Subject: Tool head for loading our lathes

We run 200 new loading arms a year across our own plants and pay for every repair. Each arm needs a pneumatic dual gripper head: one gripper takes the finished part from the chuck, the head makes a half turn, and the other gripper puts in a blank.

Blanks weigh up to 1.5 kg per gripper and are up to 60 mm across and 70 mm long. They are gripped end first by a round spigot, 15 to 22 mm across. The waiting part must stay at least 150 mm behind the working fingertips. In working position the head may fill 330 x 330 x 160 mm without our supply lines, and weigh 5 kg.

At 6 bar we need 300 N grip (both jaws together), 5 N m at the swivel and a half turn in 0.7 s empty. It must withstand 8 bar and still move at 3. Each end of the turn must trim by 2 degrees. A jammed part can pull with 800 N along the swivel axis. When the guard opens, the air is vented, and both parts must stay gripped for 10 minutes.

The arm gives four M6 holes on 60 x 55 mm with two 6 mm centring sleeves 60 mm apart, three 5/2 valves with 6 mm hose, and 24 V at 1 A on a 12-pole M16 cable. The control must see both swing ends and, for each gripper, "open" and "part gripped".

Expect coolant mist, chips, up to 50 °C and 360,000 exchanges a year. Our fitters should change a gripper in 15 minutes.

We can pay 3,200 euros a head. You are a small machining shop, so please keep new tooling under 3,000 euros in total.

---

## What an exchange asks of the head

A 1.5 kg part weighs 14.7 N. With friction of 0.1 on oily steel, 300 N at the jaws holds 0.1 × 300 = 30 N, twice the weight. Strength is set at 8 bar, opening and turning at 3 bar. The electrical supply gives 24 W, enough for signals but not for a drive.

## Main choices

| Choice | Option | At the brief's limits | Result |
|---|---|---|---|
| Layout | Side by side, arm shifts | Waiting part is level with the working fingertips | Fails 150 mm |
| | Back to back | Gripper, fingers and adapter stand 150.5 mm; two take 301 of 330 mm | 29 mm left for the turning unit |
| | At right angles, swivel axis 45° between | A half turn swaps them | Chosen |
| Swivel drive | Electric | 5 N m × 4.5 rad/s average = 22 W, with a higher peak | Supply too small |
| | One rack | Bore 25 × √2 = 35 mm; body 54 mm thick, side load on the bearings | Loses |
| | Two opposed racks | Two 25 mm bores, 44 mm body | Chosen |
| Jaw drive | A piston per jaw | Needs a further link to centre the blank | Loses |
| | One piston and a wedge | Moves and centres both jaws | Chosen |
| Grip without air | Spring in the gripper | Holding 14.7 N needs about 220 N behind the piston; opening at 3 bar gives about 240 N | Almost nothing left to open with |
| | Piloted check valves | Trap the air in whichever line is live | Chosen |

The price also favours air: there is no motor, reducer or encoder.

## Two angle brackets around a flat swivel body

The body lies between a fixed and a turning bracket, together 125.4 mm square and 70 mm wide. The fixed one carries the arm's 60 × 55 pattern. Each gripper axis runs 18.5 mm off the centre, and the fingertips reach 213 mm from it. A waiting 60 mm blank is therefore 213.2 − 18.5 − 30 = 165 mm back.

Mass decides the metal. The swivel body weighs about 0.7 kg in aluminium; in steel it would add 1.3 kg and take the head from 4.2 to 5.5 kg.

## Five newton metres from two pistons

The pinion has 24 teeth of module 1, so its pitch radius is 12 mm and a half turn takes π × 12 = 37.7 mm.

- **Torque given:** each piston gives 0.6 × 491 = 295 N at 6 bar. Two give 589 N × 12 mm = 7.1 N m. I allow 28 % for friction, which leaves 5.1 N m.
- **Torque needed:** one part, its centre 35 mm past the fingertips and so 162 mm off the axis, needs 14.7 × 0.162 = 2.4 N m. At 3 bar about 2.5 N m is left, hardly more, and only if friction halves too, which the seals' squeeze doesn't. So lifting one full part at 3 bar isn't shown: friction has to be measured there, and the bores must grow if it leaves too little. Two parts balance.
- **Stopping:** at 8 bar the drive puts 785 N × 7.5 mm = 5.9 J into the shock absorber, which is rated 8 J. The 2.1 J left stops both loaded grippers, about 0.09 kg m², from 6.8 rad/s. A single part coming down adds about 1.4 J, so the throttles must then hold the head to about 5 rad/s.
- **Stop load:** I take 1,150 N at the stop. With 458 N of air on the flange, each of six M2.5 screws carries 268 N.
- **Teeth:** the stopped rack sees 1,150 − 393 = 757 N. Over a 14 mm face that is 757 / (14 × 1 × 0.34) = 160 MPa, so racks and pinion are case-hardened.

A threaded sleeve at each stop trims its end of the swing by 3°, or 0.63 mm of rack travel.

The pinion runs in a 35 × 47 bearing in front and a 20 × 32 behind. An outward pull goes through the circlip to the rear bearing and the body's shoulder. On the circlip's groove it makes 800 / 30.6 mm² = 26 MPa.

## Air and signals through the pinion

Hoses across the joint would flex 360,000 times a year among chips. Instead, four channels run inside the pinion, and five O-rings on its stem separate them in the fixed bracket's hard-anodised bore. They continue through the distributor housing and turning bracket to the adapter plates. From there 3 mm hoses run to the valves and on to the grippers, and none of them flexes.

Six cores pass through the pinion's middle. Rubber bushes hold them at both ends, so a quarter turn either way is spread over 79 mm and doesn't reach the pins. Six magnetic switches report the required states and draw at most 6 × 50 = 300 mA.

## Grip, jaws and fingers

The oval piston, 42 × 24 mm, has 834 mm² on its rod side: 500 N at 6 bar, about 450 N after its seals. A 35° wedge turns 8.57 mm of piston travel into 6 mm a jaw. Without sliding friction the jaws would give 450 / tan 35° = 643 N, so 300 N needs 47 % efficiency. I estimate 420 N greased and 300 N dry.

Each jaw runs on three ribs a side with 0.03 mm play on the flanks. Our wheel can't enter between the ribs, so the inner flanks are lapped by hand; that labour is the price of six bearing flanks.

The finger's 130° vee meets spigots from 13.4 to 24.2 mm over the jaw's travel.

The check valves' pilot is 9.5 mm across. At 3 bar it pushes with 21 N, against 3.4 N on the ball.

## Pieces for a machining shop

At 200 a year, castings would break the tooling limit. Only the swivel body gets a die, because its bores, galleries and switch slots all run lengthwise. A year's bodies need 24 m of it.

| Pieces | Material | Process and what it asks |
|---|---|---|
| Swivel body | 6063-T6 | Extruded, sawn, bored; constant section |
| Angle brackets, housings, cable and cylinder covers, connector lid, stop plate, adapters, fingers, valve bodies, oval pistons | 6061-T6 | Milled, the grippers' guide ribs broached; pockets open to a face, galleries drilled and plugged |
| End covers, flanges, cap nuts, valve plugs | 6061-T6 | Turned |
| Racks, pinion, wedge hooks, jaws | 16MnCr5 | Cut, case-hardened, ground where the wheel reaches |
| Stop sleeves | 42CrMo4 | Turned, hardened and tempered |
| Valve seats, pilots | Brass C360 | Turned |
| Valve holder, guide covers | Stainless 304 | Laser cut |
| Sensor brackets | Acetal | Milled |
| Distributor board | FR4 | Etched |
| Valve springs | Stainless 304 | Coiled |
| Gaskets | NBR | Laser cut |

Bearings, absorbers, O-rings, switches, connectors, fittings and hose are bought. So is a kit for the arm, packed with each head: three pressure switches, two piloted check valves for 6 mm hose and two hand valves to bleed the swivel lines, with tees and hose.

## Building it and keeping it running

The racks go in first and stand on a gauge. The pinion enters with its timing marks in line, then its bearings are pressed home. End closures, fixed bracket, distributor and turning bracket follow, then adapters, grippers, valves and hoses.

Before any work on the head, trimming included, the hand valves bleed the swivel lines while the guard is still shut; otherwise up to 8 bar stays trapped behind the pistons and cap nuts. The grippers' lines stay charged as well, and the model has no bleed for them yet; until it has, no hose may be pulled off a gripper.

For service, two M5 screws in the ridge release the turning bracket with both grippers, once their three switch plugs are out. A gripper comes off by four M4 screws, reached beside the fingers, once its lines are bled, its hoses off and its switches out of their slots.

## Check against the brief

The model that follows still lacks the check valves on the grippers' ports, asked for under the weak spots. No head may be released until they and bearings fit for the 800 N pull are in, nor run without its kit for the arm, which isn't in the model yet either.

| Target | Verdict |
|---|---|
| 330 × 330 × 160 mm | Met as drawn: 276 × 293 × 136 with cable loops; about 142 high over both ends of the turn. To be checked again with the valves on the grippers |
| 5 kg | Met: 4.2 kg, estimated |
| Waiting part 150 mm back | Met: 165 mm at either end |
| Spigots 15 to 22 mm | Met end first; the pads open only 21.6 mm, so 22 mm can't enter sideways |
| 300 N, 1.5 kg | To be tested, with the blank's overhang |
| 5 N m, 0.7 s | To be tested |
| Trim 2° | Met: 3° at each end |
| 800 N pull | Missed; only the small rear bearing has a shoulder against it. Pulling at the part, 162 mm off the axis, adds 800 × 0.162 = 130 N m of tilt. Over the 37 mm between the bearings that is 3.5 kN on each, and the rear one's static rating is only about 2.3 kN. They must be larger or stand further apart, and the ridge screws be worked out for the same tilt |
| Withstand 8 bar, move at 3 | To be tested |
| Hold 10 minutes | Missed if a hose to a gripper tears; with whole hoses, to be tested |
| Arm pattern, hoses, 24 V at 1 A | Hoses and current met: six 6 mm fittings for three valves, 0.3 A. The pattern fits, but the bracket's M6 holes are threaded; if the arm's are too, which we have to ask, ours must become clearance holes, and the outer two need room for their screws, which the swivel body now blocks |
| Swing ends, "open", "part gripped" | To be tested; "part gripped" is set for each blank size |
| Mist, chips, 50 °C, 360,000 exchanges a year | To be tested |
| Gripper change in 15 minutes | Missed for now: without a bleed no hose may come off a gripper. To be tested once the check valves with their bleed are on its ports |
| 3,200 euros, tooling 3,000 | Not costed, nor is the kit for the arm; air drive, stock material and a single die serve both, but the guide ribs' broach also counts as tooling |

Weak spots, with what is decided and what must still change:

- At 3 bar friction holds only about 15 N, so the full payload has no margin there. The kit's first pressure switch, at the arm's valves, blocks picking up while the grip can't hold twice the part's weight: below about 4.2 bar with greased jaws, but 5.9 bar with dry ones, where any dip stops the loading. The grip test has to give its setting and how often to grease; until then it is set to 5.9 bar.
- There is no brake. With the air vented, one loaded gripper would turn the head with 2.4 N m. The kit's piloted check valves, one in each swivel line close behind the head, hold it at the ends as long as 2.1 bar stays trapped. From each line, between check valve and head, a hose leads to a hand valve outside the guard, which bleeds it; a pressure switch beside it tells the control when the line is empty. In mid-turn the trapped air yields like a spring, so the control keeps the guard locked until an end switch reports or the lines are bled. Both cases have to be tested with one full part. Whether your guard can be locked so, and your control read the pressure switches, is still to be asked. A hose torn between these valves and the head, or on the way to a hand valve, still frees it; that stays open until a spring-applied lock for the turning side is designed in.
- A hose torn between valve and gripper loses that grip. The grippers' check valves must sit directly on their ports, with a bleed and no hose between; the room they take and the time for a gripper change have to be worked out again.

design.py (build123d, millimetres) builds the pieces and their assembly, and ends with product, the parts list, where each made piece names the folder of its shop programs. Part 1 of 3:

FILE: design.py
"""Pneumatic 180 degree swivel head with two parallel grippers and two pressure maintenance valves."""

import math
from typing import NamedTuple

from build123d import *


# Head coordinates: X along the cylinder bores, Y up, Z along the swivel axis toward the grippers.
# Gripper coordinates: Z outward from the turning bracket's face, Y along the jaws' travel.
HEIGHT = 52  # of the swivel axis above the cable plugs' ends
BAR = 6  # working pressure

# Both angle brackets
SQUARE, WIDTH, RIM, RIDGE_FLAT, POCKET_R = 125.4, 70, 7.5, 2.5, 5.5
CORNER = SQUARE / math.sqrt(2)  # from the centre to where two faces meet
INNER_CORNER = CORNER - RIM * math.sqrt(2)
BOLT_Y, END_BULGE = 30, 2.5
SLEEVE_D, SLEEVE_SEAT = 6, 2.5

# Seals. Those that slide are squeezed 10 % and greased, those at rest 15 to 25 %
GROOVE_W, GROOVE_DEPTH, THIN_GROOVE_W, THIN_GROOVE_DEPTH = 2, 1.2, 1.5, 0.75  # for 1.5 mm and for 1 mm cord
RELIEF_FLANK = 30  # of the reliefs that keep a seal off an opening's edge on its way in

# Fixed bracket
FIXED_END, FIXED_FLOOR = 57, 23.5
MOUNT_DATUM, MOUNT_PITCH = 47.7, 55
DIRECT_Y, DIRECT_RUNS = 22, (2.5, 36.5, 42)  # from the datum: six M3 inlets for a hose-free supply; on this head, which has hoses, they end blind
DRIVE_PORT, DRIVE_PORT_Y = 54.7, 21
FEED_X, FEED_Y = 34, 19.5  # where the drive air passes into the body
FORK_GAP, FORK_FLOOR = 33, -50
PAD_X, PAD_Z, PAD_Y = 28, -45, 25
PORT_ROW_Z, PORT_ROW_IN, PORT_ROW_OUT = -34.5, 7, 21
SIDE_OPENING, SIDE_OPENING_D = (9, -55), 15
SIDE_SCREWS, RIM_MARK = ((20, -53.5), (-7.5, -53.5)), (33.5, -49.5)
BODY_BOLT_X, BODY_BOLT_SEAT, BODY_DOWEL_X = 29, 4, 42
CLIP_ROOM_D, CLIP_ROOM = 29, 3
LANE_RELIEF, LANE_HOLE_D = 0.8, 1.6  # each air hole opens into a vee round the feed-through bore
END_SOCKET_XS, END_SOCKET_Z = (8, -8), -58  # underneath, for the plugs of the two end switches

# Swivel body
BODY_X, BODY_Y, BODY_Z = 59.5, 40, 22  # half sizes
BORE, BORE_Y = 25, 20
COVER_MOUTH_D, STOP_MOUTH_D, MOUTH, FACE_GROOVE_D = 29, 27, 7, 35.5
GALLERY_Y, GALLERY_Z, GALLERY_D = -36, 18, 4.2
RISER_XS, RISER_TOP, LINK_X, LINK_END = (47, -50.5), 7, 54, 50.5  # the first riser keeps clear of the stop flanges' screws
END_HOLE_Z, PLATE_SCREW_Z = 11, 12.5
SWITCH_SLOT_D, SWITCH_SLOT_W, SWITCH_Y, SWITCH_Z, SWITCH_L, SWITCH_CABLE = 3, 2.2, -37.8, 11, 16, 2.1
CROWN = [(0, 40.5), (6.5, 40.5), (7, 38), (9.2, 38), (9.6, 40), (12.4, 39.4), (12.8, 36), (15, 36), (15.4, 38.4), (18, 37.6), (18.4, 34.4), (20.2, 34.4), (20.5, 35.6), (22, 35)]  # ribs: Z, Y
FLUTES, FLUTE_W, FLUTE = (-5, 0, 5), 2, 1  # under the body
LABEL_L, LABEL_W, LABEL_DEPTH = 32, 8, 0.3  # recess for the name plate
PINION_ROOM_D, BEARING_RELIEF_D, BEARING_RELIEF = 26.6, 43, 0.6
WINDOW_D, WINDOW_SHIFT, WINDOW_X = 24.5, 0.55, 11.2  # a crescent 0.3 deep where the pinion's room opens into each bore
TIMING_D, TIMING_XS = 1.5, (16.5, 26.5)  # marks on the pinion and the body, in line at 0 degrees
FRONT_BEARING, REAR_BEARING, BEARING_W = (35, 47), (20, 32), 7  # 6807 and 6804
SEAT_FIT, JOURNAL_FIT = 0.02, 0.01  # N7 seats and k5 journals; both rings are pressed, so the bearings have C3 clearance
SEAT_Z = BODY_Z - BEARING_W

# Rack and pinion
MODULE, TEETH, PRESSURE_ANGLE, BACKLASH, SWING = 1, 24, 20, 0.06, 180
PITCH_R = MODULE * TEETH / 2
TRAVEL = math.radians(SWING) * PITCH_R
GEAR_Z, TOOTH_LEAD, NECK_D, STEM_D, PINION_FACE = (-7, 7), 1.2, 21.4, 19.8, 25.5
COLLAR_D, COLLAR_RELIEF = 37, (34.6, 1.1)  # the front bearing is pressed up to the collar before the pinion goes in
CLIP_GROOVE_D, CLIP_GROOVE_W = 19, 1.3
STEM_SEALS = [-27 - 5 * k for k in range(5)]
STEM_LANES = [(a + b) / 2 for a, b in zip(STEM_SEALS, STEM_SEALS[1:])]
STEM_GROOVE_D, LANE_D, LANE_W, JOURNAL_END = 17.3, 18, 1.6, -24.6
CABLE_BORE, CHANNEL_R, CHANNEL_D = 5.5, 6, 3.3
CHANNEL = CHANNEL_R / math.sqrt(2)
QUADRANTS = ((1, 1), (-1, 1), (-1, -1), (1, -1))
RIDGE_SCREW_Y, PINION_DOWEL_X = 13.5, 13
PISTON_D, PISTON_END, PISTON_SEAL_Z, PISTON_GROOVE_D = 24.8, 35, 32, 22.3
PISTON_HOLLOW_D, PISTON_HOLLOW = 11, 14
GAUGE_X, GAUGE_D, GAUGE_DEPTH = 7, 3, 4  # a gauge with two pins holds each rack square and at its depth while the pinion meshes
RACK_GAPS, RACK_FLAT, RUN_OUT_FLANK = 17, 28.2, 30  # the flanks clear the pinion's tips with the stops set 3 degrees past each end
RACK_PITCH_Y = PITCH_R - BORE_Y
BAND_Z, BAND_W, BAND_SEAT_D, BAND_EDGE = 21.5, 15, 22, -5.5
MAGNET_D, MAGNET_L, MAGNET_ANGLE, MAGNET_SEAT = 4, 3, 30, 2
MAGNET_PITCH = 8  # of a pair, one north and one south outward: midway between them 5 mT run along the switch's slot

# End covers and stops
COVER_D, COVER_LIP, COVER_H, COVER_TOP_D, COVER_KEY, COVER_SOCKET = 38.8, 1.5, 9, 8, 5, 4.5
COVER_THREAD, COVER_PITCH, COVER_SPIGOT, COVER_LEAD, COVER_RELIEF = 30, 1, 4.8, 1, (28.5, 1.1)
PLATE_T, PLATE_R, PLATE_BORE = 5.5, 19.5, 27.1
FLANGE_T, FLANGE_SPIGOT, FLANGE_SEAL_Z, FLANGE_GROOVE_D = 5, 9.7, -7.8, 24.6
FLANGE_SCREW_R, FLANGE_TURN, FLANGE_SCREW_HOLE = 16.2, 15, 2.7  # six screws round each bore go through flange and plate into the body
STOP_THREAD, STOP_LENGTH, STOP_FLATS, STOP_FLATS_L, CAP_SEAL_D = 16, 22, 14, 4, 19.4
CAP_HEX, CAP_HEX_H, CAP_D, CAP_H, CAP_ROUND, CAP_ROOM, CAP_THREAD_L = 25, 4.5, 23, 11, 2, 9, 7.4
ABSORBER_D, ABSORBER_LENGTH, ABSORBER_STROKE, ABSORBER_NOSE = 10, 36, 8, 41.5
ABSORBER_USED = ABSORBER_STROKE - 0.5  # the sleeve stops the piston before the absorber bottoms
STOP_X = TRAVEL / 2 + PISTON_END
FLANGE_X = BODY_X + PLATE_T

# Cable cover between the forks, and its lid with the axial connector
HOOD_X, HOOD_Y, HOOD_H, HOOD_R, HOOD_LID_T = 17, 16, 16, 3, 4
HOOD_ROOM_D, HOOD_FLOOR, HOOD_RECESS_D, HOOD_RECESS, HOOD_SEAL_D = 24, 5, 21, 1, 27
HOOD_SCREWS, GROMMET_D, GROMMET_L, LEAD_D = ((13, 12), (-13, -12)), 4, 10, 1.5
HOOD_INLET_Z = FORK_FLOOR - END_SOCKET_Z
BUSH_D, BUSH_L, RUBBER_FIT = 7, 4, 0.4  # a rubber bush grips the cores at each end of the pinion
CORES, CORE_D, CORE_R = 6, 0.8, 1.5

# Distributor housing and board; the turning bracket shuts the room on O-rings
BLOCK_X, BLOCK_Y, BLOCK_BACK, BLOCK_TOP, HUB_D, HUB_Z, PILOT_SEAT_D = 33, 28, 23.5, 46, 41, 22.3, COLLAR_D + 0.04
ROOM, ROOM_FLOOR, ROOM_R, BOSS_R, BOARD_PAD, BOARD_PAD_R = 23.5, 32, 4, 4.5, 1, 3
ROOM_SEAL, BOSS_SEAL_D = 1.5, 7.7  # from the room's wall to the middle of its ring
BLOCK_GALLERY_Z, BLOCK_AIR_X = 29, 29
BLOCK_DOWELS, BOARD_SCREWS = ((29, 14), (-29, -14)), ((12.5, 10.5), (-12.5, -10.5))
SOCKET_XS, SOCKET_Z = (-19, 0, 19), 40  # on both sides; the middle socket takes two switches
BOARD, BOARD_T, BOARD_CUT, BOARD_HOLE_D, BOARD_CLEAR = 45, 1.6, 2.5, 7, 0.7
BOARD_SCREW_D, BOARD_FEED = 2.7, (-10, 6)
BOARD_HEADERS = ((-18, 17), (9.5, 18.5), (18, 17), (-18, -17), (-9.5, -18.5), (18, -17))  # one for each M8 socket
BOARD_Z = ROOM_FLOOR + BOARD_PAD

# Turning bracket
TURN_BASE, TURN_END, TURN_FLOOR, NOTCH_PLAY = 24.5, 57.5, 26.5, 0.2
FACE_DATUM, FACE_PITCH, AIR_OFFSET, AIR_Y = 44.2, 52, 3, 5.5
RIDGE_SEAT_Z = 66.5  # two screws in the ridge hold the whole turning side; none lies under the adapters

# Adapter plate
ADAPTER_X, ADAPTER_Y, ADAPTER_T, ADAPTER_R, ADAPTER_SEAT = 32, 36, 9, 6, 6.2
ADAPTER_PORT_Y, ADAPTER_HOLE_Y, HOLDER_SCREW_X, ADAPTER_GALLERY_X = 15.5, 3.5, 17, -4.5

# Gripper housing and cover
GRIP_X, BASE_Y, GUIDE_Y = 18, 28, 41
BASE_Z, STEP_Z, GUIDE_FLOOR, TOP_Z = 19, 43, 49.3, 63.3
END_X, END_BEVEL, TOP_BEVEL = 14, 5.5, 3.5
RIB_X, RIB_Y, RIB_END, RIB_R = 7.5, 34, 30.5, 3.5
GRIP_BOLT, GRIP_BOLT_SEAT, CROSS_Z, CROSS_SEAT = (13.5, 23), 40.5, 44.5, 7.5
GRIP_DOWEL_Y, LID_SCREW_X, LID_SCREW_SEAT = 26, 6.5, 3
GRIP_PORT_Y, GRIP_PORT_Z, LID_PORT_Y, LID_PORT_Z = 17, 37, 9, 14
OVAL_L, OVAL_W, OVAL_T, OVAL_PLAY, OVAL_LEAD, OVAL_GROOVE = 42, 24, 7, 0.15, 0.4, 1.2
OVAL_FACE, OVAL_BOSS_D = 6.5, 11  # only the boss meets the cylinder's end, so that the air gets at the whole face
GASKET_X, GASKET_Y, GASKET_R, GASKET_T, GASKET_SEAT, GASKET_PLAY = 16.5, 23.5, 12.5, 1, 0.8, 0.3
OPEN_AIR, LID_POCKET, AIR_WAY_W, AIR_WAY = (12, -16.5), (34, 16, 5), 2.2, 1.5
PRY_YS, PRY_H, PRY_DEPTH = (8, 19), 1, 0.6  # notches along the cover's seam
ROD_D, ROD_PLAY, ROD_SEAL_Z, ROD_GROOVE_D, ROD_PILOT = 8, 0.04, 37.8, 10.6, 1
OVAL_MAGNET_X, OVAL_MAGNET_Z, OVAL_SCREW_SEAT = 7.8, 3.4, 3
C_SLOT_X, C_SLOT_Y, C_SLOT_L = 16, 2.2, 35
SIDE_MARKS, END_MARK = ((17, 44), (0, 58), (-12.5, 27.5)), (11, 48)
LID_T, LID_X, LID_Y, LID_SCREW = 1.5, 13.5, 10.5, (10.2, 7)
HOLD_X, HOLD_H, HOLD_L, HOLD_SLIT, HOLD_BORE_X = 9.5, 8, 12, 0.8, -1
HOLD_SCREWS = ((4.5, -2.8), (4.5, 2.8), (-6, 0))  # the third draws the slit shut
HOLD_Z = (RIB_END + STEP_Z) / 2

# Jaws and wedge; slides and ribs run in lithium grease
# All six flanks of a side bear. The outer two are ground; the wheel cannot enter between the ribs, so the inner four are sawn to size and lapped in after hardening
JAW_W, JAW_OVER_RIBS, RIB_TIP, FLANK, RIB_ZS, FLANK_PLAY = 12, 17.5, 0.85, 15, (50.9, 54.1, 57.3), 0.03
JAW_STROKE, JAW_END, JAW_NOSE, JAW_STEP_Y, JAW_LOW, JAW_TOP = 6, 35, 0.3, 11, 62.8, 64.8
FINGER_SCREW_YS, FINGER_SEAT = (16.5, 29.5), 7.5
WEDGE_ANGLE, WEDGE_W, WEDGE_NECK, WEDGE_H, WEDGE_Y, WEDGE_Z = 35, 9.5, 5, 12.5, 16, 41.65
WEDGE_CORE, SLOT_NEAR, SLOT_FAR, SLIDE_PLAY, SLOT_PLAY = 8.5, 11.1, 13.6, 0.05, 0.15  # square to the slides
WEDGE_POCKET = (10.4, 39, 41.3)  # width, length, floor
LIFT = JAW_STROKE / math.tan(math.radians(WEDGE_ANGLE))
OVAL_Z = BASE_Z - GASKET_SEAT
CYLINDER_TOP = OVAL_Z + OVAL_T + LIFT
ROD_END = OVAL_Z + OVAL_T - ROD_PILOT

# Finger
FINGER_W, FINGER_L, FINGER_IN, FINGER_OUT, FINGER_FOOT_Y, FINGER_FOOT = 14, 85.7, 11.5, 25.5, 34.5, 12
FINGER_TAPER, FINGER_NOSE_Y, FINGER_PAD, FINGER_PAD_Y, FINGER_R = 10, 17.5, 18, 4.8, 2.2
VEE_W, VEE_SLOPE = 11, 25  # its flanks centre round blanks of 14 to 23 mm
FINGER_VEE = VEE_W / 2 * math.tan(math.radians(VEE_SLOPE))

# Valves, along their own X
VALVE_L, VALVE_W, VALVE_H, VALVE_AT, VALVE_SCREW_Y, VALVE_EDGE = 51, 27, 16, 56.7, 9, 0.3
INLET_X, OUTLET_X, PILOT_BORE, INLET_ROOM_X = 9, 16, 9.5, 6
SEAT_D, SEAT_X, SEAT_L, SEAT_STEP, SEAT_PLAY = 10, 10.6, 8.3, 3.7, 0.05  # its bore is wider than the pilot's, so that the pilot's seal passes the port
SEAT_FLANGE, SEAT_TUBE_D, SEAT_GROOVE, SEAT_CROSS = (10.85, 0.9), 7.5, (8.3, 1.55), 5.6
ORIFICE_D, ORIFICE_L, CAGE_D, BALL_D, BALL_LIFT = 3, 1.8, 5, 4, 1.5
CHECK_GROOVE, CHECK_LIP = (5.4, 1.1), (4.4, 0.5)  # the ball closes on an O-ring behind this lip, and squeezes it 10 % before it meets the orifice's edge
PLUG_THREAD, PLUG_D, PLUG_HEAD, PLUG_GROOVE_D, PLUG_PIN_D, PLUG_KEY = 12, 13, 3.1, 10.6, 2, 3  # a flush screw plug shuts the bore in each end face
PILOT_L, PILOT_GROOVE_D, PILOT_SHANK, PILOT_PIN_D, PILOT_GAP = 5, 7.7, (3.5, 7.8), 1.8, 0.5  # 21 N at 3 bar, against 3.4 N on the ball
SPRING_D, SPRING_WIRE, SPRING_COILS, SPRING_FREE = 3.2, 0.2, 3, 4.8  # the ball lifts at a fifth of a bar
BALL_X = SEAT_X + ORIFICE_L + math.sqrt(BALL_D**2 - ORIFICE_D**2) / 2
PLUG_X = SEAT_X + SEAT_L
PLUG_L = VALVE_L / 2 - PLUG_X
PLUG_PIN = PLUG_X - BALL_X - BALL_D / 2 - BALL_LIFT
PLUG_SEAL_Z = PLUG_L - PLUG_HEAD + GROOVE_W / 2
PILOT_TIP = BALL_X - BALL_D / 2 - PILOT_GAP
SPRING_X = BALL_X + math.sqrt(BALL_D**2 - (SPRING_D - 2 * SPRING_WIRE) ** 2) / 2
HOLDER_T, HOLDER_BAR, HOLDER_END, HOLDER_STEM, HOLDER_R = 3, (39, 54), 51, (14, 70), 4

# Fittings and hose; each fitting and port plug is drawn in one with its sealing ring
HOSE_D, HOSE_BORE, HOSE_GRIP, FITTING_L, ELBOW_CUBE, ELBOW_L = 3, 2, 5, 9.5, 7.5, 13

X, Y, Z = Vector(1, 0, 0), Vector(0, 1, 0), Vector(0, 0, 1)
SIDES = (1, -1)
UP = (Align.CENTER, Align.CENTER, Align.MIN)
PITCHES = {2: 0.4, 2.5: 0.45, 3: 0.5, 4: 0.7, 5: 0.8, 6: 1}
POINT = 0.5 / math.tan(math.radians(59))  # a drill's point, in diameters


# ---------------------------------------------------------------- holes and sketches


class Cut(NamedTuple):
    """What one tool leaves: a drill, flat (counterbore), seat, ream, tap, sink (90 degree countersink) or lead (a bore's chamfer)."""

    kind: str
    at: Vector
    way: Vector
    d: float
    depth: float
    pitch: float = 0


def drilled(at, way, d, depth):
    return [Cut("drill", Vector(at), Vector(way).normalized(), d, depth)]


def counterbore(at, way, d, depth):
    return [Cut("flat", Vector(at), Vector(way).normalized(), d, depth)]


def countersink(at, way, d):
    return [Cut("sink", Vector(at), Vector(way).normalized(), d, d / 2)]


def lead_in(at, way, d, depth=1):
    return [Cut("lead", Vector(at), Vector(way).normalized(), d, depth)]


def tapped(at, way, d, depth, core_depth, pitch=None):
    pitch = pitch or PITCHES[d]
    return drilled(at, way, round(d - pitch, 2), core_depth) + [Cut("tap", Vector(at), Vector(way).normalized(), d, depth, pitch)]


def tapped_through(at, way, d, wall, pitch=None):
    pitch = pitch or PITCHES[d]
    return tapped(at, way, d, wall + 2.1 * pitch, wall + 3.7 * pitch, pitch)


def reamed(at, way, d, depth):
    """An H7 hole with a lead-in; the drill runs on past the reamer."""
    return drilled(at, way, round(d - 0.2, 1), depth + 0.6) + [Cut("ream", Vector(at), Vector(way).normalized(), d, depth)] + countersink(at, way, d + 0.6)


def sleeve_seat(at, way):
    """An H7 seat with a flat floor for a 6 mm centring sleeve."""
    return [Cut("seat", Vector(at), Vector(way).normalized(), SLEEVE_D, SLEEVE_SEAT)] + lead_in(at, way, SLEEVE_D + 0.6)


def seal_seat(at, way, d=5.2):
    """For an O-ring of 1 mm cord round a hole; 3 x 1 round an air hole."""
    return counterbore(at, way, d, THIN_GROOVE_DEPTH)


def bore_out(cuts):
    for cut in cuts:
        r, plane = cut.d / 2, Plane(cut.at, z_dir=cut.way)
        tip = cut.depth + POINT * cut.d * (cut.kind == "drill")
        rim = {"sink": [(r + 0.2, -0.2)], "lead": [(r + 0.04, -0.04), (r - cut.depth, cut.depth)]}.get(cut.kind, [(r, 0), (r, cut.depth)])
        outline = Face(Wire.make_polygon([(a, 0, b) for a, b in [(0, rim[0][1]), *rim, (0, tip)]]))
        add(plane * Solid.revolve(outline, 360, Axis.Z), mode=Mode.SUBTRACT)


def sketch_of(points, plane=Plane.XY, rounds=()):
    """A polygon; rounds: (corner's index, radius)."""
    with BuildSketch(plane) as sketch:
        Polygon(*points, align=None)
        for k, radius in rounds:
            fillet(sketch.vertices().sort_by_distance((*points[k], 0))[0], radius)
    return sketch.sketch


def half_section(points):
    """For a turned piece: (diameter, z)."""
    return sketch_of([(d / 2, z) for d, z in points], Plane.XZ)


def groove(d, outer_d, z, width):
    revolve(half_section([(d, z - width / 2), (outer_d + 1, z - width / 2), (outer_d + 1, z + width / 2), (d, z + width / 2)]), Axis.Z, mode=Mode.SUBTRACT)


def relief(d, half, depth):
    """The half section of a recess in a bore: so far either way at its full diameter, then flanks that run in by depth."""
    run = half + depth / math.tan(math.radians(RELIEF_FLANK))
    floor = [(d, -half), (d, half)] if half else [(d, 0)]
    return half_section([(0, -run), (d - 2 * depth, -run), *floor, (d - 2 * depth, run), (0, run)])


def hex_socket(across, z, depth):
    with BuildSketch(Plane.XY.offset(z)) as hexagon:
        RegularPolygon(across / 2, 6, major_radius=False)
    extrude(hexagon.sketch, -depth, mode=Mode.SUBTRACT)


def slab(x, y, z, mode=Mode.ADD):
    """A box between the given limits."""
    add(Solid.make_box(abs(x[1] - x[0]), abs(y[1] - y[0]), abs(z[1] - z[0]), Plane((min(x), min(y), min(z)))), mode=mode)


def plan(y):
    """The head's XZ plane at height y, with X and Z as its own axes."""
    return Plane((0, y, 0), x_dir=X, z_dir=-Y)


def on_face(side, end, along, y):
    """A place on a bracket's face, measured from its corner, and the way in. end: 1 the turning bracket, -1 the fixed one."""
    run = along / math.sqrt(2)
    return Vector(side * run, y, end * (CORNER - run)), Vector(-side, 0, -end).normalized()


def gable(end, base, reach):
    """An angle bracket seen along the head's width."""
    half = [(reach, base), (reach, CORNER - reach), (RIDGE_FLAT, CORNER - RIDGE_FLAT)]
    return [(x, end * z) for x, z in half + [(-x, z) for x, z in half[::-1]]]


def rounded_ends(reach):
    """An angle bracket seen along the swivel axis: its ends are slightly rounded."""
    with BuildSketch() as outline:
        with BuildLine():
            for side in SIDES:
                ThreePointArc((side * reach, -WIDTH / 2), (side * (reach + END_BULGE), 0), (side * reach, WIDTH / 2))
                Line((-reach, side * WIDTH / 2), (reach, side * WIDTH / 2))
        make_face()
    return outline.sketch


def side_pocket(end, y):
    """Inside the rims, open toward the swivel body."""
    reach = INNER_CORNER - BODY_Z + 5
    return sketch_of([(0, end * INNER_CORNER), (reach, end * (BODY_Z - 5)), (-reach, end * (BODY_Z - 5))], plan(y), [(0, POCKET_R)])


# ---------------------------------------------------------------- the fixed side


def fixed_bracket_holes():
    cuts, vee = [], (REAR_BEARING[0] + LANE_RELIEF) / 2
    for side in SIDES:
        for y in (BOLT_Y, -BOLT_Y):  # 4 x M6 on 60 x 55 and two centring sleeves; the face without the throttles takes the carrier
            for along in (MOUNT_DATUM - MOUNT_PITCH / 2, MOUNT_DATUM + MOUNT_PITCH / 2):
                cuts += tapped_through(*on_face(side, -1, along, y), 6, RIM)
            cuts += sleeve_seat(*on_face(side, -1, MOUNT_DATUM, y))
        cuts += tapped(*on_face(1, -1, DRIVE_PORT, side * DRIVE_PORT_Y), 5, 5.2, 6.5)  # drive ports B (above) and A (below)
        for run in DIRECT_RUNS:
            cuts += tapped(*on_face(-1, -1, MOUNT_DATUM - run, side * DIRECT_Y), 3, 6, 7)
        feed = (FEED_X, side * FEED_Y, -BODY_Z)
        cuts += drilled(feed, -Z, 3, 23.5) + seal_seat(feed, -Z)
        bolt = (side * BODY_BOLT_X, 0, FORK_FLOOR)
        cuts += drilled(bolt, Z, 6.6, -FORK_FLOOR - BODY_Z + 1) + counterbore(bolt, Z, 11, BODY_BOLT_SEAT)
        cuts += reamed((side * BODY_DOWEL_X, 0, -BODY_Z), -Z, 4, 6.5)
        down = -side * Y  # the four gripper lines have a port on both sides
        for x in (PORT_ROW_OUT, -PORT_ROW_OUT):
            cuts += tapped((x, side * PAD_Y, PORT_ROW_Z), down, 5, 5.5, PAD_Y + 0.5)
        for x in (PORT_ROW_IN, -PORT_ROW_IN):
            cuts += tapped((x, side * PAD_Y, PORT_ROW_Z), down, 5, 5.5, 7)
        cuts += drilled((PORT_ROW_IN, side * (PAD_Y - 7), PORT_ROW_Z), down, LANE_HOLE_D, 12)
        port, lane = Vector(-PORT_ROW_IN, side * (PAD_Y - 3), PORT_ROW_Z), Vector(-PORT_ROW_IN, side * math.sqrt(vee**2 - PORT_ROW_IN**2), STEM_LANES[2])
        cuts += drilled(port, lane - port, LANE_HOLE_D, 17)
    for x, z in SIDE_SCREWS:  # for the side outlet's connector plate
        cuts += tapped((x, FIXED_FLOOR, z), -Y, 2, 4, 5.2)
    for x in END_SOCKET_XS:
        cuts += tapped((x, -FIXED_FLOOR, END_SOCKET_Z), Y, 8, 6, FIXED_FLOOR - FORK_GAP / 2 + 0.5, 0.5)
    for side, lane in ((-1, STEM_LANES[0]), (1, STEM_LANES[3])):  # drilled through the bore's mouths
        start, port = Vector(side * vee, 0, lane), Vector(side * PORT_ROW_OUT, 0, PORT_ROW_Z)
        way = (port - start).normalized()
        cuts += drilled(start - way * 2, way, LANE_HOLE_D, (port - start).length + 2)
    for x, y in HOOD_SCREWS:
        cuts += tapped((x, y, FORK_FLOOR), Z, 3, 6, 7.5)
    cuts += lead_in((0, 0, -BODY_Z - CLIP_ROOM), -Z, REAR_BEARING[0] + 1)
    return cuts + drilled((RIM_MARK[0], WIDTH / 2, RIM_MARK[1]), -Y, 1.8, 2.5)


def make_fixed_bracket():
    with BuildPart() as bracket:
        extrude(sketch_of(gable(-1, BODY_Z, FIXED_END + END_BULGE + 1), plan(0)), WIDTH / 2, both=True)
        extrude(rounded_ends(FIXED_END), CORNER, dir=-Z, mode=Mode.INTERSECT)
        for side in SIDES:
            extrude(side_pocket(-1, side * FIXED_FLOOR), WIDTH, dir=side * Y, mode=Mode.SUBTRACT)
        slab((-PAD_X, PAD_X), (-PAD_Y, PAD_Y), (-BODY_Z, PAD_Z))
        slab((-FIXED_END, FIXED_END), (-FORK_GAP / 2, FORK_GAP / 2), (FORK_FLOOR, -CORNER), Mode.SUBTRACT)
        with BuildSketch(plan(FORK_GAP / 2)):
            with Locations(SIDE_OPENING):
                Circle(SIDE_OPENING_D / 2)
        extrude(amount=FIXED_FLOOR - FORK_GAP / 2, dir=Y, mode=Mode.SUBTRACT)
        Cylinder(REAR_BEARING[0] / 2, -2 * FORK_FLOOR, mode=Mode.SUBTRACT)  # the rotary feed-through runs here, on hard anodising
        for lane in STEM_LANES:
            revolve(Pos(0, 0, lane) * relief(REAR_BEARING[0] + 2 * LANE_RELIEF, 0, LANE_RELIEF + 0.2), Axis.Z, mode=Mode.SUBTRACT)
        Cylinder(CLIP_ROOM_D / 2, 2 * (BODY_Z + CLIP_ROOM), mode=Mode.SUBTRACT)
        bore_out(fixed_bracket_holes())
    return bracket.part


def body_section(bore):
    """The extrusion, in Y and Z."""
    ribs = [(y, z) for z, y in CROWN[:0:-1]] + [(y, -z) for z, y in CROWN[1:]]
    with BuildSketch() as section:
        Polygon((-BODY_Y, BODY_Z), *ribs, (-BODY_Y, -BODY_Z), align=None)
        with Locations(*[(-BODY_Y, z) for z in FLUTES]):
            Rectangle(2 * FLUTE, FLUTE_W, mode=Mode.SUBTRACT)
        for side in SIDES:
            with Locations((side * BORE_Y, 0)):
                Circle(bore / 2, mode=Mode.SUBTRACT)
            with Locations((GALLERY_Y, side * GALLERY_Z)):
                Circle(GALLERY_D / 2, mode=Mode.SUBTRACT)
            with Locations((SWITCH_Y, side * SWITCH_Z)):  # 3 mm C-slot
                Circle(SWITCH_SLOT_D / 2, mode=Mode.SUBTRACT)
                Rectangle(SWITCH_SLOT_D, SWITCH_SLOT_W, align=(Align.MAX, Align.CENTER), mode=Mode.SUBTRACT)
    return section.sketch


def mouth_d(end):
    return STOP_MOUTH_D if end > 0 else COVER_MOUTH_D


def link(end, bore_y, gallery):
    """From a cylinder's mouth to a point in a gallery, slanted so that the drill clears the mouth's rim."""
    gallery = Vector(gallery)
    start = Vector(end * LINK_X, bore_y, 0) + Vector(0, gallery.Y - bore_y, gallery.Z).normalized() * (mouth_d(end) / 2)
    way = (gallery - start).normalized()
    return drilled(start - way * 3, way, 2, (gallery - start).length + 3)


def flange_screws(turn=0):
    return [(FLANGE_SCREW_R * math.cos(math.radians(a + turn)), FLANGE_SCREW_R * math.sin(math.radians(a + turn))) for a in range(0, 360, 60)]


def body_holes():
    """Line A runs in the rear gallery, line B in the front one; each feeds two chambers that lie crosswise."""
    cuts = drilled((TIMING_XS[1], 0, BODY_Z), -Z, TIMING_D, 0.5)
    for side, riser in zip(SIDES, RISER_XS):
        for end in SIDES:
            cuts += tapped((end * BODY_X, GALLERY_Y, side * GALLERY_Z), -end * X, 5, 4.8, 6)[1:]
            cuts += lead_in((end * (BODY_X - MOUTH), side * BORE_Y, 0), -end * X, BORE + 0.8, 2)
            cuts += lead_in((end * BODY_X, side * BORE_Y, 0), -end * X, mouth_d(end) + 0.8)
        cuts += tapped((-BODY_X, side * BORE_Y, 0), X, COVER_THREAD, COVER_SPIGOT + 0.7, MOUTH, COVER_PITCH)[1:]
        cuts += tapped((-BODY_X, 0, side * END_HOLE_Z), X, 3, 6, 8)  # for an inductive switch kit
        cuts += tapped((BODY_X, 0, side * PLATE_SCREW_Z), -X, 4, 11.6, 13)
        for x, y in flange_screws(side * FLANGE_TURN):
            cuts += tapped((BODY_X, side * BORE_Y + y, -x), -X, 2.5, 6.5, 7.5)
        cuts += tapped((riser, -BODY_Y, side * GALLERY_Z), Y, 5, 4.8, BODY_Y + RISER_TOP + 1.5)
        cuts += tapped((BODY_X, side * FEED_Y, -GALLERY_Z), -X, 4, 5.3, BODY_X - FEED_X + 1)
        cuts += drilled((FEED_X, side * FEED_Y, -BODY_Z), Z, 2.5, BODY_Z - GALLERY_Z)
        cuts += link(side, BORE_Y, (riser, RISER_TOP, side * GALLERY_Z)) + link(side, -BORE_Y, (side * LINK_END, GALLERY_Y, -side * GALLERY_Z))
        cuts += link(1, side * BORE_Y, (LINK_END, side * FEED_Y, -GALLERY_Z))
        cuts += tapped((side * BODY_BOLT_X, 0, -BODY_Z), Z, 6, 13, 16)
        cuts += reamed((side * BODY_DOWEL_X, 0, -BODY_Z), Z, 4, 6)
    return cuts + lead_in((0, 0, BODY_Z), -Z, FRONT_BEARING[1] + 0.8) + lead_in((0, 0, -BODY_Z), Z, REAR_BEARING[1] + 0.8)


def make_swivel_body():
    with BuildPart() as body:
        extrude(Plane.YZ * body_section(BORE), BODY_X, both=True)
        for end in SIDES:
            with BuildSketch(Plane.YZ.offset(end * BODY_X)):
                with Locations((BORE_Y, 0), (-BORE_Y, 0)):
                    Circle(mouth_d(end) / 2)
            extrude(amount=-end * MOUTH, mode=Mode.SUBTRACT)
        with BuildSketch(Plane.YZ.offset(-BODY_X)):
            with Locations((BORE_Y, 0), (-BORE_Y, 0)):
                Circle(FACE_GROOVE_D / 2)
                Circle(FACE_GROOVE_D / 2 - GROOVE_W, mode=Mode.SUBTRACT)
        extrude(amount=GROOVE_DEPTH, mode=Mode.SUBTRACT)
        for side in SIDES:
            crescent = Plane((0, side * (BORE_Y - WINDOW_SHIFT), 0), x_dir=Z, z_dir=X)
            revolve(crescent * relief(WINDOW_D, WINDOW_X, WINDOW_SHIFT), Axis(crescent.origin, X), mode=Mode.SUBTRACT)
        with BuildSketch(plan(CROWN[0][1])):
            SlotOverall(LABEL_L, LABEL_W)
        extrude(amount=LABEL_DEPTH, mode=Mode.SUBTRACT)
        rear, front, floor = REAR_BEARING[1] - SEAT_FIT, FRONT_BEARING[1] - SEAT_FIT, SEAT_Z - BEARING_RELIEF
        revolve(half_section([(0, -BODY_Z), (rear, -BODY_Z), (rear, -SEAT_Z), (PINION_ROOM_D, -SEAT_Z), (PINION_ROOM_D, floor), (BEARING_RELIEF_D, floor),
                              (BEARING_RELIEF_D, SEAT_Z), (front, SEAT_Z), (front, BODY_Z), (0, BODY_Z)]), Axis.Z, mode=Mode.SUBTRACT)
        bore_out(body_holes())
    return body.part


def dome_radius():
    """Of the sphere through the end cover's lip and its flat top."""
    a, b, rise = COVER_D / 2, COVER_TOP_D / 2, COVER_H - COVER_LIP
    return math.hypot(a, (a * a - b * b - rise * rise) / (2 * rise))


def make_end_cover():
    with BuildPart() as cover:
        with BuildSketch(Plane.XZ):
            with BuildLine():
                Polyline((COVER_TOP_D / 2, COVER_H), (0, COVER_H), (0, -COVER_SPIGOT), (COVER_THREAD / 2 - COVER_LEAD, -COVER_SPIGOT), (COVER_THREAD / 2, COVER_LEAD - COVER_SPIGOT),
                         (COVER_THREAD / 2, 0), (COVER_D / 2, 0), (COVER_D / 2, COVER_LIP))
                RadiusArc((COVER_D / 2, COVER_LIP), (COVER_TOP_D / 2, COVER_H), -dome_radius())
            make_face()
        revolve(axis=Axis.Z)
        groove(COVER_RELIEF[0], COVER_THREAD, -COVER_RELIEF[1] / 2, COVER_RELIEF[1])
        bore_out(drilled((0, 0, COVER_H), -Z, COVER_KEY, COVER_SOCKET + 1))
        hex_socket(COVER_KEY, COVER_H, COVER_SOCKET)
    return cover.part


def stop_plate_holes():
    cuts = []
    for side in SIDES:
        cuts += drilled((side * PLATE_SCREW_Z, 0, PLATE_T), -Z, 4.3, PLATE_T + 0.5) + lead_in((0, side * BORE_Y, PLATE_T), -Z, PLATE_BORE + 0.6)
        for x, y in flange_screws(side * FLANGE_TURN):
            cuts += drilled((x, y + side * BORE_Y, PLATE_T), -Z, FLANGE_SCREW_HOLE, PLATE_T + 0.5)
    return cuts


def make_stop_plate():
    with BuildPart() as plate:
        with BuildSketch():
            SlotCenterToCenter(2 * BORE_Y, 2 * PLATE_R, rotation=90)
            with Locations((0, BORE_Y), (0, -BORE_Y)):
                Circle(PLATE_BORE / 2, mode=Mode.SUBTRACT)
        extrude(amount=PLATE_T)
        bore_out(stop_plate_holes())
    return plate.part


def stop_flange_outline():
    spigot, rim = STOP_MOUTH_D - 0.05, 2 * PLATE_R
    return [(spigot - 1, -FLANGE_SPIGOT), (spigot, 0.5 - FLANGE_SPIGOT), (spigot, 0), (rim, 0), (rim, FLANGE_T - 0.3), (rim - 0.6, FLANGE_T)]


def stop_flange_holes():
    return [cut for x, y in flange_screws() for cut in drilled((x, y, FLANGE_T), -Z, FLANGE_SCREW_HOLE, FLANGE_T + 0.5) + countersink((x, y, FLANGE_T), -Z, 5.7)]


def make_stop_flange():
    with BuildPart() as flange:
        revolve(half_section([(STOP_THREAD, -FLANGE_SPIGOT), *stop_flange_outline(), (STOP_THREAD, FLANGE_T)]), Axis.Z)
        groove(FLANGE_GROOVE_D, STOP_MOUTH_D, FLANGE_SEAL_Z, GROOVE_W)
        bore_out(counterbore((0, 0, FLANGE_T), -Z, CAP_SEAL_D, GROOVE_DEPTH) + stop_flange_holes())
    return flange.part


def stop_sleeve_outline():
    return [(STOP_THREAD - 1.4, 0), (STOP_THREAD, 0.7), (STOP_THREAD, STOP_LENGTH - 0.7), (STOP_THREAD - 1.4, STOP_LENGTH)]


def make_stop_sleeve():
    with BuildPart() as sleeve:
        revolve(half_section([(ABSORBER_D, 0), *stop_sleeve_outline(), (ABSORBER_D, STOP_LENGTH)]), Axis.Z)
        for side in SIDES:  # for the spanner that sets the end of the swing
            slab((-STOP_THREAD, STOP_THREAD), (side * STOP_FLATS / 2, side * STOP_THREAD), (STOP_LENGTH - STOP_FLATS_L, STOP_LENGTH), Mode.SUBTRACT)
    return sleeve.part


def make_cap_nut():
    with BuildPart() as nut:
        Cylinder(CAP_D / 2, CAP_H, align=UP)
        fillet(nut.edges().sort_by(Axis.Z)[-1], CAP_ROUND)
        with BuildSketch():
            RegularPolygon(CAP_HEX / 2, 6, major_radius=False)
        extrude(amount=CAP_HEX_H)
        bore_out(counterbore((0, 0, 0), Z, STOP_THREAD - 1, CAP_ROOM) + counterbore((0, 0, 0), Z, STOP_THREAD, CAP_THREAD_L))
    return nut.part


def hood_outline():
    with BuildSketch() as outline:
        RectangleRounded(2 * HOOD_X, 2 * HOOD_Y, HOOD_R)
    return outline.sketch


def cable_cover_holes():
    cuts = counterbore((0, 0, HOOD_FLOOR), -Z, BUSH_D, HOOD_FLOOR) + lead_in((0, 0, HOOD_FLOOR), -Z, BUSH_D + 0.8)
    for x, y in HOOD_SCREWS:
        cuts += drilled((x, -y, HOOD_H), -Z, 3.4, HOOD_H + 0.5)
    return cuts + [cut for x in END_SOCKET_XS for cut in drilled((x, HOOD_Y, HOOD_INLET_Z), -Y, GROMMET_D, GROMMET_L + 1)]


def make_cable_cover():
    with BuildPart() as cover:
        extrude(hood_outline(), HOOD_H)
        with Locations((0, 0, HOOD_FLOOR)):
            Cylinder(HOOD_ROOM_D / 2, HOOD_H, align=UP, mode=Mode.SUBTRACT)
        Cylinder(HOOD_RECESS_D / 2, HOOD_RECESS, align=UP, mode=Mode.SUBTRACT)  # clear of the pinion's end
        with BuildSketch(Plane.XY, Plane.XY.offset(HOOD_H - THIN_GROOVE_DEPTH)):
            Circle((HOOD_SEAL_D + THIN_GROOVE_W) / 2)
            Circle((HOOD_SEAL_D - THIN_GROOVE_W) / 2, mode=Mode.SUBTRACT)
        extrude(amount=THIN_GROOVE_DEPTH, mode=Mode.SUBTRACT)
        bore_out(cable_cover_holes())
    return cover.part


def connector_lid_holes():
    cuts = tapped_through((0, 0, HOOD_LID_T), -Z, 16, HOOD_LID_T, 1)  # M16 connector
    for x, y in HOOD_SCREWS:
        cuts += drilled((x, -y, HOOD_LID_T), -Z, 3.4, HOOD_LID_T + 0.5) + countersink((x, -y, HOOD_LID_T), -Z, 6.8)
    return cuts


def make_connector_lid():
    with BuildPart() as lid:
        extrude(hood_outline(), HOOD_LID_T)
        bore_out(connector_lid_holes())
    return lid.part


# ---------------------------------------------------------------- rack and pinion


def rack_piston_outline():
    return [(PISTON_D - 1, -PISTON_END), (PISTON_D, 0.5 - PISTON_END), (PISTON_D, PISTON_END - 0.5), (PISTON_D - 1, PISTON_END)]


def rack_piston_grooves():
    """Floor diameter, middle and width."""
    return [g for side in SIDES for g in ((PISTON_GROOVE_D, side * PISTON_SEAL_Z, GROOVE_W), (BAND_SEAT_D, side * BAND_Z, BAND_W))]


def magnet_way(side):
    return Vector(side * math.sin(math.radians(MAGNET_ANGLE)), math.cos(math.radians(MAGNET_ANGLE)), 0)


def magnet_zs(side):
    return [side * BAND_Z + pole * MAGNET_PITCH / 2 for pole in SIDES]


def rack_piston_holes():
    cuts = []
    for side in SIDES:
        cuts += drilled((side * GAUGE_X, 0, -PISTON_END), Z, GAUGE_D, GAUGE_DEPTH)
        for z in magnet_zs(side):
            cuts += drilled(magnet_way(side) * (BAND_SEAT_D / 2) + Z * z, -magnet_way(side), MAGNET_D + 0.1, MAGNET_SEAT)
    return cuts


def rack_relief():
    """The flat that carries the teeth, in Y and Z; its ends clear the pinion's tips."""
    tip, outside = RACK_PITCH_Y - MODULE, -BORE / 2
    run_out = RACK_FLAT + (tip - outside) * math.tan(math.radians(RUN_OUT_FLANK))
    return [(tip, -RACK_FLAT), (tip, RACK_FLAT), (outside, run_out), (outside, -run_out)]


def make_rack_piston():
    pitch, slope = math.pi * MODULE, math.tan(math.radians(PRESSURE_ANGLE))
    gap = pitch / 4 + BACKLASH / 2
    with BuildPart() as piston:
        revolve(half_section([(0, -PISTON_END), *rack_piston_outline(), (0, PISTON_END)]), Axis.Z)
        for d, z, width in rack_piston_grooves():
            groove(d, PISTON_D, z, width)
        extrude(sketch_of(rack_relief(), Plane.YZ), PISTON_D, both=True, mode=Mode.SUBTRACT)
        with BuildSketch(Plane.YZ):
            with Locations((RACK_PITCH_Y, 0)), GridLocations(0, pitch, 1, RACK_GAPS):
                Polygon(*[(h * MODULE, s * (gap - h * MODULE * slope)) for h, s in ((-1.25, -1), (1.25, -1), (1.25, 1), (-1.25, 1))], align=None)
        extrude(amount=PISTON_D, both=True, mode=Mode.SUBTRACT)
        bore_out(counterbore((0, 0, PISTON_END), -Z, PISTON_HOLLOW_D, PISTON_HOLLOW) + rack_piston_holes())
    return piston.part


def gear_outline():
    base, root, tip = PITCH_R * math.cos(math.radians(PRESSURE_ANGLE)), PITCH_R - 1.25 * MODULE, PITCH_R + MODULE
    involute = lambda r: math.tan(math.acos(base / r)) - math.acos(base / r)
    half = lambda r: (math.pi * MODULE / 2 - BACKLASH) / (2 * PITCH_R) + involute(PITCH_R) - involute(max(r, base))
    polar = lambda r, a: (r * math.cos(a), r * math.sin(a))
    step = 2 * math.pi / TEETH
    with BuildSketch(Plane.XY.offset(GEAR_Z[0])) as gear:
        with BuildLine():
            for k in range(TEETH):
                for side in SIDES:
                    flank = [polar(r, k * step + side * half(r)) for r in (root, base, PITCH_R, tip)]
                    Line(*flank[:2])
                    ThreePointArc(*flank[1:])
                ThreePointArc(*[polar(tip, k * step + a * half(tip)) for a in (-1, 0, 1)])
                ThreePointArc(*[polar(root, k * step + a) for a in (half(root), step / 2, step - half(root))])
        make_face()
    return gear.sketch


def pinion_outline(gear_d=NECK_D, stock=0):
    """stock: left on the diameter of both journals and the collar, for the grinder."""
    rear, front, collar = REAR_BEARING[0] + JOURNAL_FIT + stock, FRONT_BEARING[0] + JOURNAL_FIT + stock, COLLAR_D + stock
    gear = [(NECK_D, GEAR_Z[0]), (gear_d - 2 * TOOTH_LEAD, GEAR_Z[0]), (gear_d, GEAR_Z[0] + TOOTH_LEAD), (gear_d, GEAR_Z[1]), (NECK_D, GEAR_Z[1])] if gear_d > NECK_D else []
    return [(STEM_D - 1, FORK_FLOOR), (STEM_D, FORK_FLOOR + 0.8), (STEM_D, JOURNAL_END - 0.6), (rear, JOURNAL_END), (rear, -SEAT_Z), (NECK_D, -SEAT_Z), *gear, (NECK_D, SEAT_Z),
            (front - 1, SEAT_Z), (front, SEAT_Z + 0.5), (front, BODY_Z), (collar, BODY_Z), (collar, PINION_FACE - 0.5), (collar - 1, PINION_FACE)]


def pinion_grooves():
    return [(STEM_GROOVE_D, z, GROOVE_W) for z in STEM_SEALS] + [(LANE_D, z, LANE_W) for z in STEM_LANES] + [(CLIP_GROOVE_D, -BODY_Z - CLIP_GROOVE_W / 2, CLIP_GROOVE_W)]


def pinion_holes():
    cuts, half = drilled((TIMING_XS[0], 0, PINION_FACE), -Z, TIMING_D, 0.5), (PINION_FACE - FORK_FLOOR) / 2 + 0.4
    for (a, b), lane in zip(QUADRANTS, STEM_LANES):  # four air channels, each open to one lane between two seals
        out = Vector(a, b, 0).normalized()
        cuts += drilled(out * (LANE_D / 2) + Z * lane, -out, LANE_W - 0.1, LANE_D / 2 - CHANNEL_R)
        cuts += drilled((a * CHANNEL, b * CHANNEL, PINION_FACE), -Z, CHANNEL_D, half) + tapped((a * CHANNEL, b * CHANNEL, FORK_FLOOR), Z, 4, 5.2, half)
    for side in SIDES:
        cuts += tapped((0, side * RIDGE_SCREW_Y, PINION_FACE), -Z, 5, PINION_FACE - SEAT_Z + 1.7, PINION_FACE - SEAT_Z + 3)
        cuts += reamed((side * PINION_DOWEL_X, 0, PINION_FACE), -Z, 3, 5)
    return cuts


def make_pinion():
    with BuildPart() as pinion:
        revolve(half_section([(0, FORK_FLOOR), *pinion_outline(), (0, PINION_FACE)]), Axis.Z)
        extrude(gear_outline(), GEAR_Z[1] - GEAR_Z[0], dir=Z)
        lead, beyond = 2 * (PITCH_R + MODULE - TOOTH_LEAD), TOOTH_LEAD + 1  # the teeth find the racks by this chamfer
        revolve(half_section([(lead - 2, GEAR_Z[0] - 1), (lead + 2 * beyond, GEAR_Z[0] - 1), (lead + 2 * beyond, GEAR_Z[0] + beyond)]), Axis.Z, mode=Mode.SUBTRACT)
        for d, z, width in pinion_grooves():
            groove(d, STEM_D, z, width)
        groove(COLLAR_RELIEF[0], FRONT_BEARING[0], BODY_Z - COLLAR_RELIEF[1] / 2, COLLAR_RELIEF[1])
        Cylinder(CABLE_BORE / 2, -2 * FORK_FLOOR, mode=Mode.SUBTRACT)
        bore_out(pinion_holes())
    return pinion.part


# ---------------------------------------------------------------- the turning side


def distributor_holes():
    cuts = drilled((0, 0, PINION_FACE), Z, CABLE_BORE, ROOM_FLOOR - PINION_FACE + 0.5) + lead_in((0, 0, HUB_Z), Z, COLLAR_D + 0.6)
    cuts += counterbore((0, 0, ROOM_FLOOR), -Z, BUSH_D, BUSH_L) + lead_in((0, 0, ROOM_FLOOR), -Z, BUSH_D + 0.8)
    for a, b in QUADRANTS:  # air: in from the pinion, out along the floor, up the end wall
        inlet, outlet = (a * CHANNEL, b * CHANNEL, PINION_FACE), (a * BLOCK_AIR_X, b * CHANNEL, BLOCK_TOP)
        cuts += drilled(inlet, Z, 2.5, BLOCK_GALLERY_Z - PINION_FACE) + seal_seat(inlet, Z)
        cuts += tapped((a * BLOCK_X, b * CHANNEL, BLOCK_GALLERY_Z), -a * X, 3, 3.9, BLOCK_X - CHANNEL + 0.3)
        cuts += drilled(outlet, -Z, 2.5, BLOCK_TOP - BLOCK_GALLERY_Z + 0.2) + seal_seat(outlet, -Z)
    for side, dowel, screw in zip(SIDES, BLOCK_DOWELS, BOARD_SCREWS):
        cuts += drilled((0, side * RIDGE_SCREW_Y, BLOCK_TOP), -Z, 5.5, BLOCK_TOP - PINION_FACE + 0.5) + seal_seat((0, side * RIDGE_SCREW_Y, BLOCK_TOP), -Z, BOSS_SEAL_D)
        cuts += reamed((side * PINION_DOWEL_X, 0, PINION_FACE), Z, 3, 3.3) + reamed((*dowel, BLOCK_TOP), -Z, 3, 4)
        cuts += tapped((*screw, BOARD_Z), -Z, 2.5, 4.2, 5.4)
        for x in SOCKET_XS:  # M8 sockets
            cuts += tapped((x, side * BLOCK_Y, SOCKET_Z), -side * Y, 8, 6, 7, 0.5)
    return cuts


def bosses():
    return [(0, side * RIDGE_SCREW_Y) for side in SIDES]


def round_room(z, more=0.0):
    """The outline of the board's room, so much larger all round."""
    with BuildSketch(Plane.XY.offset(z)) as outline:
        RectangleRounded(2 * (ROOM + more), 2 * (ROOM + more), ROOM_R + more)
    return outline.sketch


def make_distributor_housing():
    with BuildPart() as housing:
        slab((-BLOCK_X, BLOCK_X), (-BLOCK_Y, BLOCK_Y), (BLOCK_BACK, BLOCK_TOP))
        with Locations((0, 0, HUB_Z)):  # the hub is piloted by the pinion and seats on its face, clear of the bearing
            Cylinder(HUB_D / 2, BLOCK_BACK - HUB_Z, align=UP)
            Cylinder(PILOT_SEAT_D / 2, PINION_FACE - HUB_Z, align=UP, mode=Mode.SUBTRACT)
        with BuildSketch(Plane.XY.offset(ROOM_FLOOR)):
            RectangleRounded(2 * ROOM, 2 * ROOM, ROOM_R)
            with Locations(*bosses()):
                Circle(BOSS_R, mode=Mode.SUBTRACT)
        extrude(amount=BLOCK_TOP, mode=Mode.SUBTRACT)
        track = round_room(BLOCK_TOP, ROOM_SEAL + THIN_GROOVE_W / 2) - round_room(BLOCK_TOP, ROOM_SEAL - THIN_GROOVE_W / 2)
        extrude(track, THIN_GROOVE_DEPTH, dir=-Z, mode=Mode.SUBTRACT)
        with Locations(*[(x, y, ROOM_FLOOR) for x, y in BOARD_SCREWS]):
            Cylinder(BOARD_PAD_R, BOARD_PAD, align=UP)
        bore_out(distributor_holes())
    return housing.part


def board_outline():
    with BuildSketch() as outline:
        Rectangle(BOARD, BOARD)
        chamfer(outline.vertices(), BOARD_CUT)
        with Locations(*bosses()):
            Circle(BOSS_R + BOARD_CLEAR, mode=Mode.SUBTRACT)
        Circle(BOARD_HOLE_D / 2, mode=Mode.SUBTRACT)
    return outline.sketch


def make_distributor_board():
    with BuildPart() as board:
        extrude(board_outline(), BOARD_T)
        with Locations(*BOARD_SCREWS):
            Cylinder(BOARD_SCREW_D / 2, BOARD_T, align=UP, mode=Mode.SUBTRACT)
    return board.part

def turning_bracket_holes():
    cuts, ridge = [], CORNER - RIDGE_FLAT
    for side, dowel in zip(SIDES, BLOCK_DOWELS):
        for y in SIDES:  # gripper face: 4 x M6 on 60 x 52, two centring sleeves, two M5 air ports
            for along in (FACE_DATUM - FACE_PITCH / 2, FACE_DATUM + FACE_PITCH / 2):
                cuts += tapped_through(*on_face(side, 1, along, y * BOLT_Y), 6, RIM)
            cuts += sleeve_seat(*on_face(side, 1, FACE_DATUM, y * BOLT_Y))
            cuts += tapped(*on_face(side, 1, FACE_DATUM + AIR_OFFSET, y * AIR_Y), 5, 6, 9.5)
            cuts += drilled((side * BLOCK_AIR_X, y * CHANNEL, BLOCK_TOP), Z, 2.5, 4.5)
        cuts += counterbore((0, side * RIDGE_SCREW_Y, ridge), -Z, 9, ridge - RIDGE_SEAT_Z) + drilled((0, side * RIDGE_SCREW_Y, BLOCK_TOP), Z, 5.5, RIDGE_SEAT_Z - BLOCK_TOP + 0.5)
        cuts += reamed((*dowel, BLOCK_TOP), Z, 3, 4.3)
    return cuts


def make_turning_bracket():
    with BuildPart() as bracket:
        extrude(sketch_of(gable(1, TURN_BASE, TURN_END + END_BULGE + 1), plan(0)), WIDTH / 2, both=True)
        extrude(rounded_ends(TURN_END), CORNER, dir=Z, mode=Mode.INTERSECT)
        for side in SIDES:
            extrude(side_pocket(1, side * TURN_FLOOR), WIDTH, dir=side * Y, mode=Mode.SUBTRACT)
        slab((-BLOCK_X - NOTCH_PLAY, BLOCK_X + NOTCH_PLAY), (-WIDTH, WIDTH), (0, BLOCK_TOP), Mode.SUBTRACT)
        bore_out(turning_bracket_holes())
    return bracket.part


def adapter_holes():
    cuts, middle = [], ADAPTER_T / 2
    for a, b in QUADRANTS:
        bolt = (a * FACE_PITCH / 2, b * BOLT_Y, ADAPTER_T)
        cuts += drilled(bolt, -Z, 6.4, ADAPTER_T + 0.5) + counterbore(bolt, -Z, 10.5, ADAPTER_SEAT)
        cuts += tapped_through((a * GRIP_BOLT[0], b * GRIP_BOLT[1], ADAPTER_T), -Z, 4, ADAPTER_T)
        port = (a * ADAPTER_X, b * ADAPTER_PORT_Y, middle)
        cuts += tapped(port, -a * X, 5, 5.3, 7) + drilled(port, -a * X, 3.5, ADAPTER_X + 0.3)
        cuts += tapped((a * ADAPTER_X, b * ADAPTER_HOLE_Y, middle), -a * X, 2.5, 4, 5.5)
        cuts += tapped((a * HOLDER_SCREW_X, b * ADAPTER_Y, middle), -b * Y, 3, 6.8, 8)
    for side in SIDES:  # air from the bracket's face to a cross gallery
        cuts += drilled((ADAPTER_GALLERY_X, side * AIR_Y, 0), Z, 2.5, middle) + counterbore((-AIR_OFFSET, side * AIR_Y, 0), Z, 9.3, GROOVE_DEPTH)
        cuts += tapped((ADAPTER_GALLERY_X, side * ADAPTER_Y, middle), -side * Y, 3, 3.9, ADAPTER_Y - AIR_Y - 1.3)
        cuts += sleeve_seat((0, side * BOLT_Y, 0), Z) + reamed((0, side * GRIP_DOWEL_Y, ADAPTER_T), -Z, 3, 2.5)
    return cuts


def make_adapter_plate():
    with BuildPart() as plate:
        with BuildSketch():
            RectangleRounded(2 * ADAPTER_X, 2 * ADAPTER_Y, ADAPTER_R)
        extrude(amount=ADAPTER_T)
        bore_out(adapter_holes())
    return plate.part


# ---------------------------------------------------------------- the gripper


def guide_profile(bottom, top, play=0.0):
    """Three ribs a side, in X and Z. play comes off the flanks, and three times as much off tips and sides."""
    root, tip, slope = JAW_W / 2 - 3 * play, JAW_OVER_RIBS / 2 - 3 * play, math.tan(math.radians(FLANK))
    flank = lambda x, z, s: (x, z + s * (RIB_TIP / 2 + (JAW_OVER_RIBS / 2 - x) * slope - play / math.cos(math.radians(FLANK))))
    side = [(root, bottom), *[flank(x, z, s) for z in RIB_ZS for x, s in ((root, -1), (tip, -1), (tip, 1), (root, 1))], (root, top)]
    return side + [(-x, z) for x, z in side[::-1]]


def base_outline(z):
    half = [(GRIP_X, BASE_Y), (RIB_X, BASE_Y), (RIB_X, RIB_Y)]
    top = half + [(-x, y) for x, y in half[::-1]]
    return sketch_of(top + [(-x, -y) for x, y in top], Plane.XY.offset(z), [(k, RIB_R) for k in (1, 4, 7, 10)])


def oval(z, less=0.0):
    with BuildSketch(Plane.XY.offset(z)) as outline:
        SlotOverall(OVAL_L - 2 * less, OVAL_W - 2 * less, rotation=90)
    return outline.sketch


def gripper_housing_holes():
    cuts = reamed((0, 0, CYLINDER_TOP), Z, ROD_D, WEDGE_POCKET[2] - CYLINDER_TOP + 0.6)
    for a, b in QUADRANTS:
        x, y = a * GRIP_BOLT[0], b * GRIP_BOLT[1]
        cuts += counterbore((x, y, TOP_Z), -Z, 7.2, TOP_Z - GRIP_BOLT_SEAT) + drilled((x, y, BASE_Z), Z, 4.3, GRIP_BOLT_SEAT - BASE_Z + 0.5)
        cuts += counterbore((a * GRIP_X, y, CROSS_Z), -a * X, 7.5, CROSS_SEAT) + drilled((a * GRIP_X, y, CROSS_Z), -a * X, 4.3, GRIP_X + 0.3)  # for side mounting
        port = (a * GRIP_X, b * GRIP_PORT_Y, GRIP_PORT_Z)
        cuts += tapped(port, -a * X, 5, 5.2, 6.5) + drilled(port, -a * X, 2.5, GRIP_X + 0.3)
        cuts += tapped((a * LID_SCREW[0], b * LID_SCREW[1], TOP_Z), -Z, 2, 4.1, 5.2)
        cuts += tapped((a * LID_SCREW_X, b * GRIP_DOWEL_Y, BASE_Z), Z, 2.5, 6, 7.5)
        cuts += drilled((a * C_SLOT_X, b * C_SLOT_Y, BASE_Z), Z, SWITCH_SLOT_D, C_SLOT_L)  # 3 mm C-slots
        cuts += drilled((a * END_MARK[0], b * GUIDE_Y, END_MARK[1]), -b * Y, 1.6, 3)
    for side in SIDES:
        cuts += reamed((0, side * GRIP_DOWEL_Y, BASE_Z), Z, 3, 4)
        for y, z in SIDE_MARKS:
            cuts += drilled((side * GRIP_X, y, z), -side * X, 1.6, 2)
    cuts += drilled((0, GRIP_PORT_Y - 0.6, CYLINDER_TOP), Z, 2, GRIP_PORT_Z - CYLINDER_TOP)  # the upper ports shut the jaws
    cuts += drilled((*OPEN_AIR, BASE_Z), Z, 2, GRIP_PORT_Z - BASE_Z)  # the lower ports open them
    for x, z in HOLD_SCREWS:
        cuts += tapped((x, BASE_Y, HOLD_Z + z), -Y, 2, 4.7, 6)
    return cuts
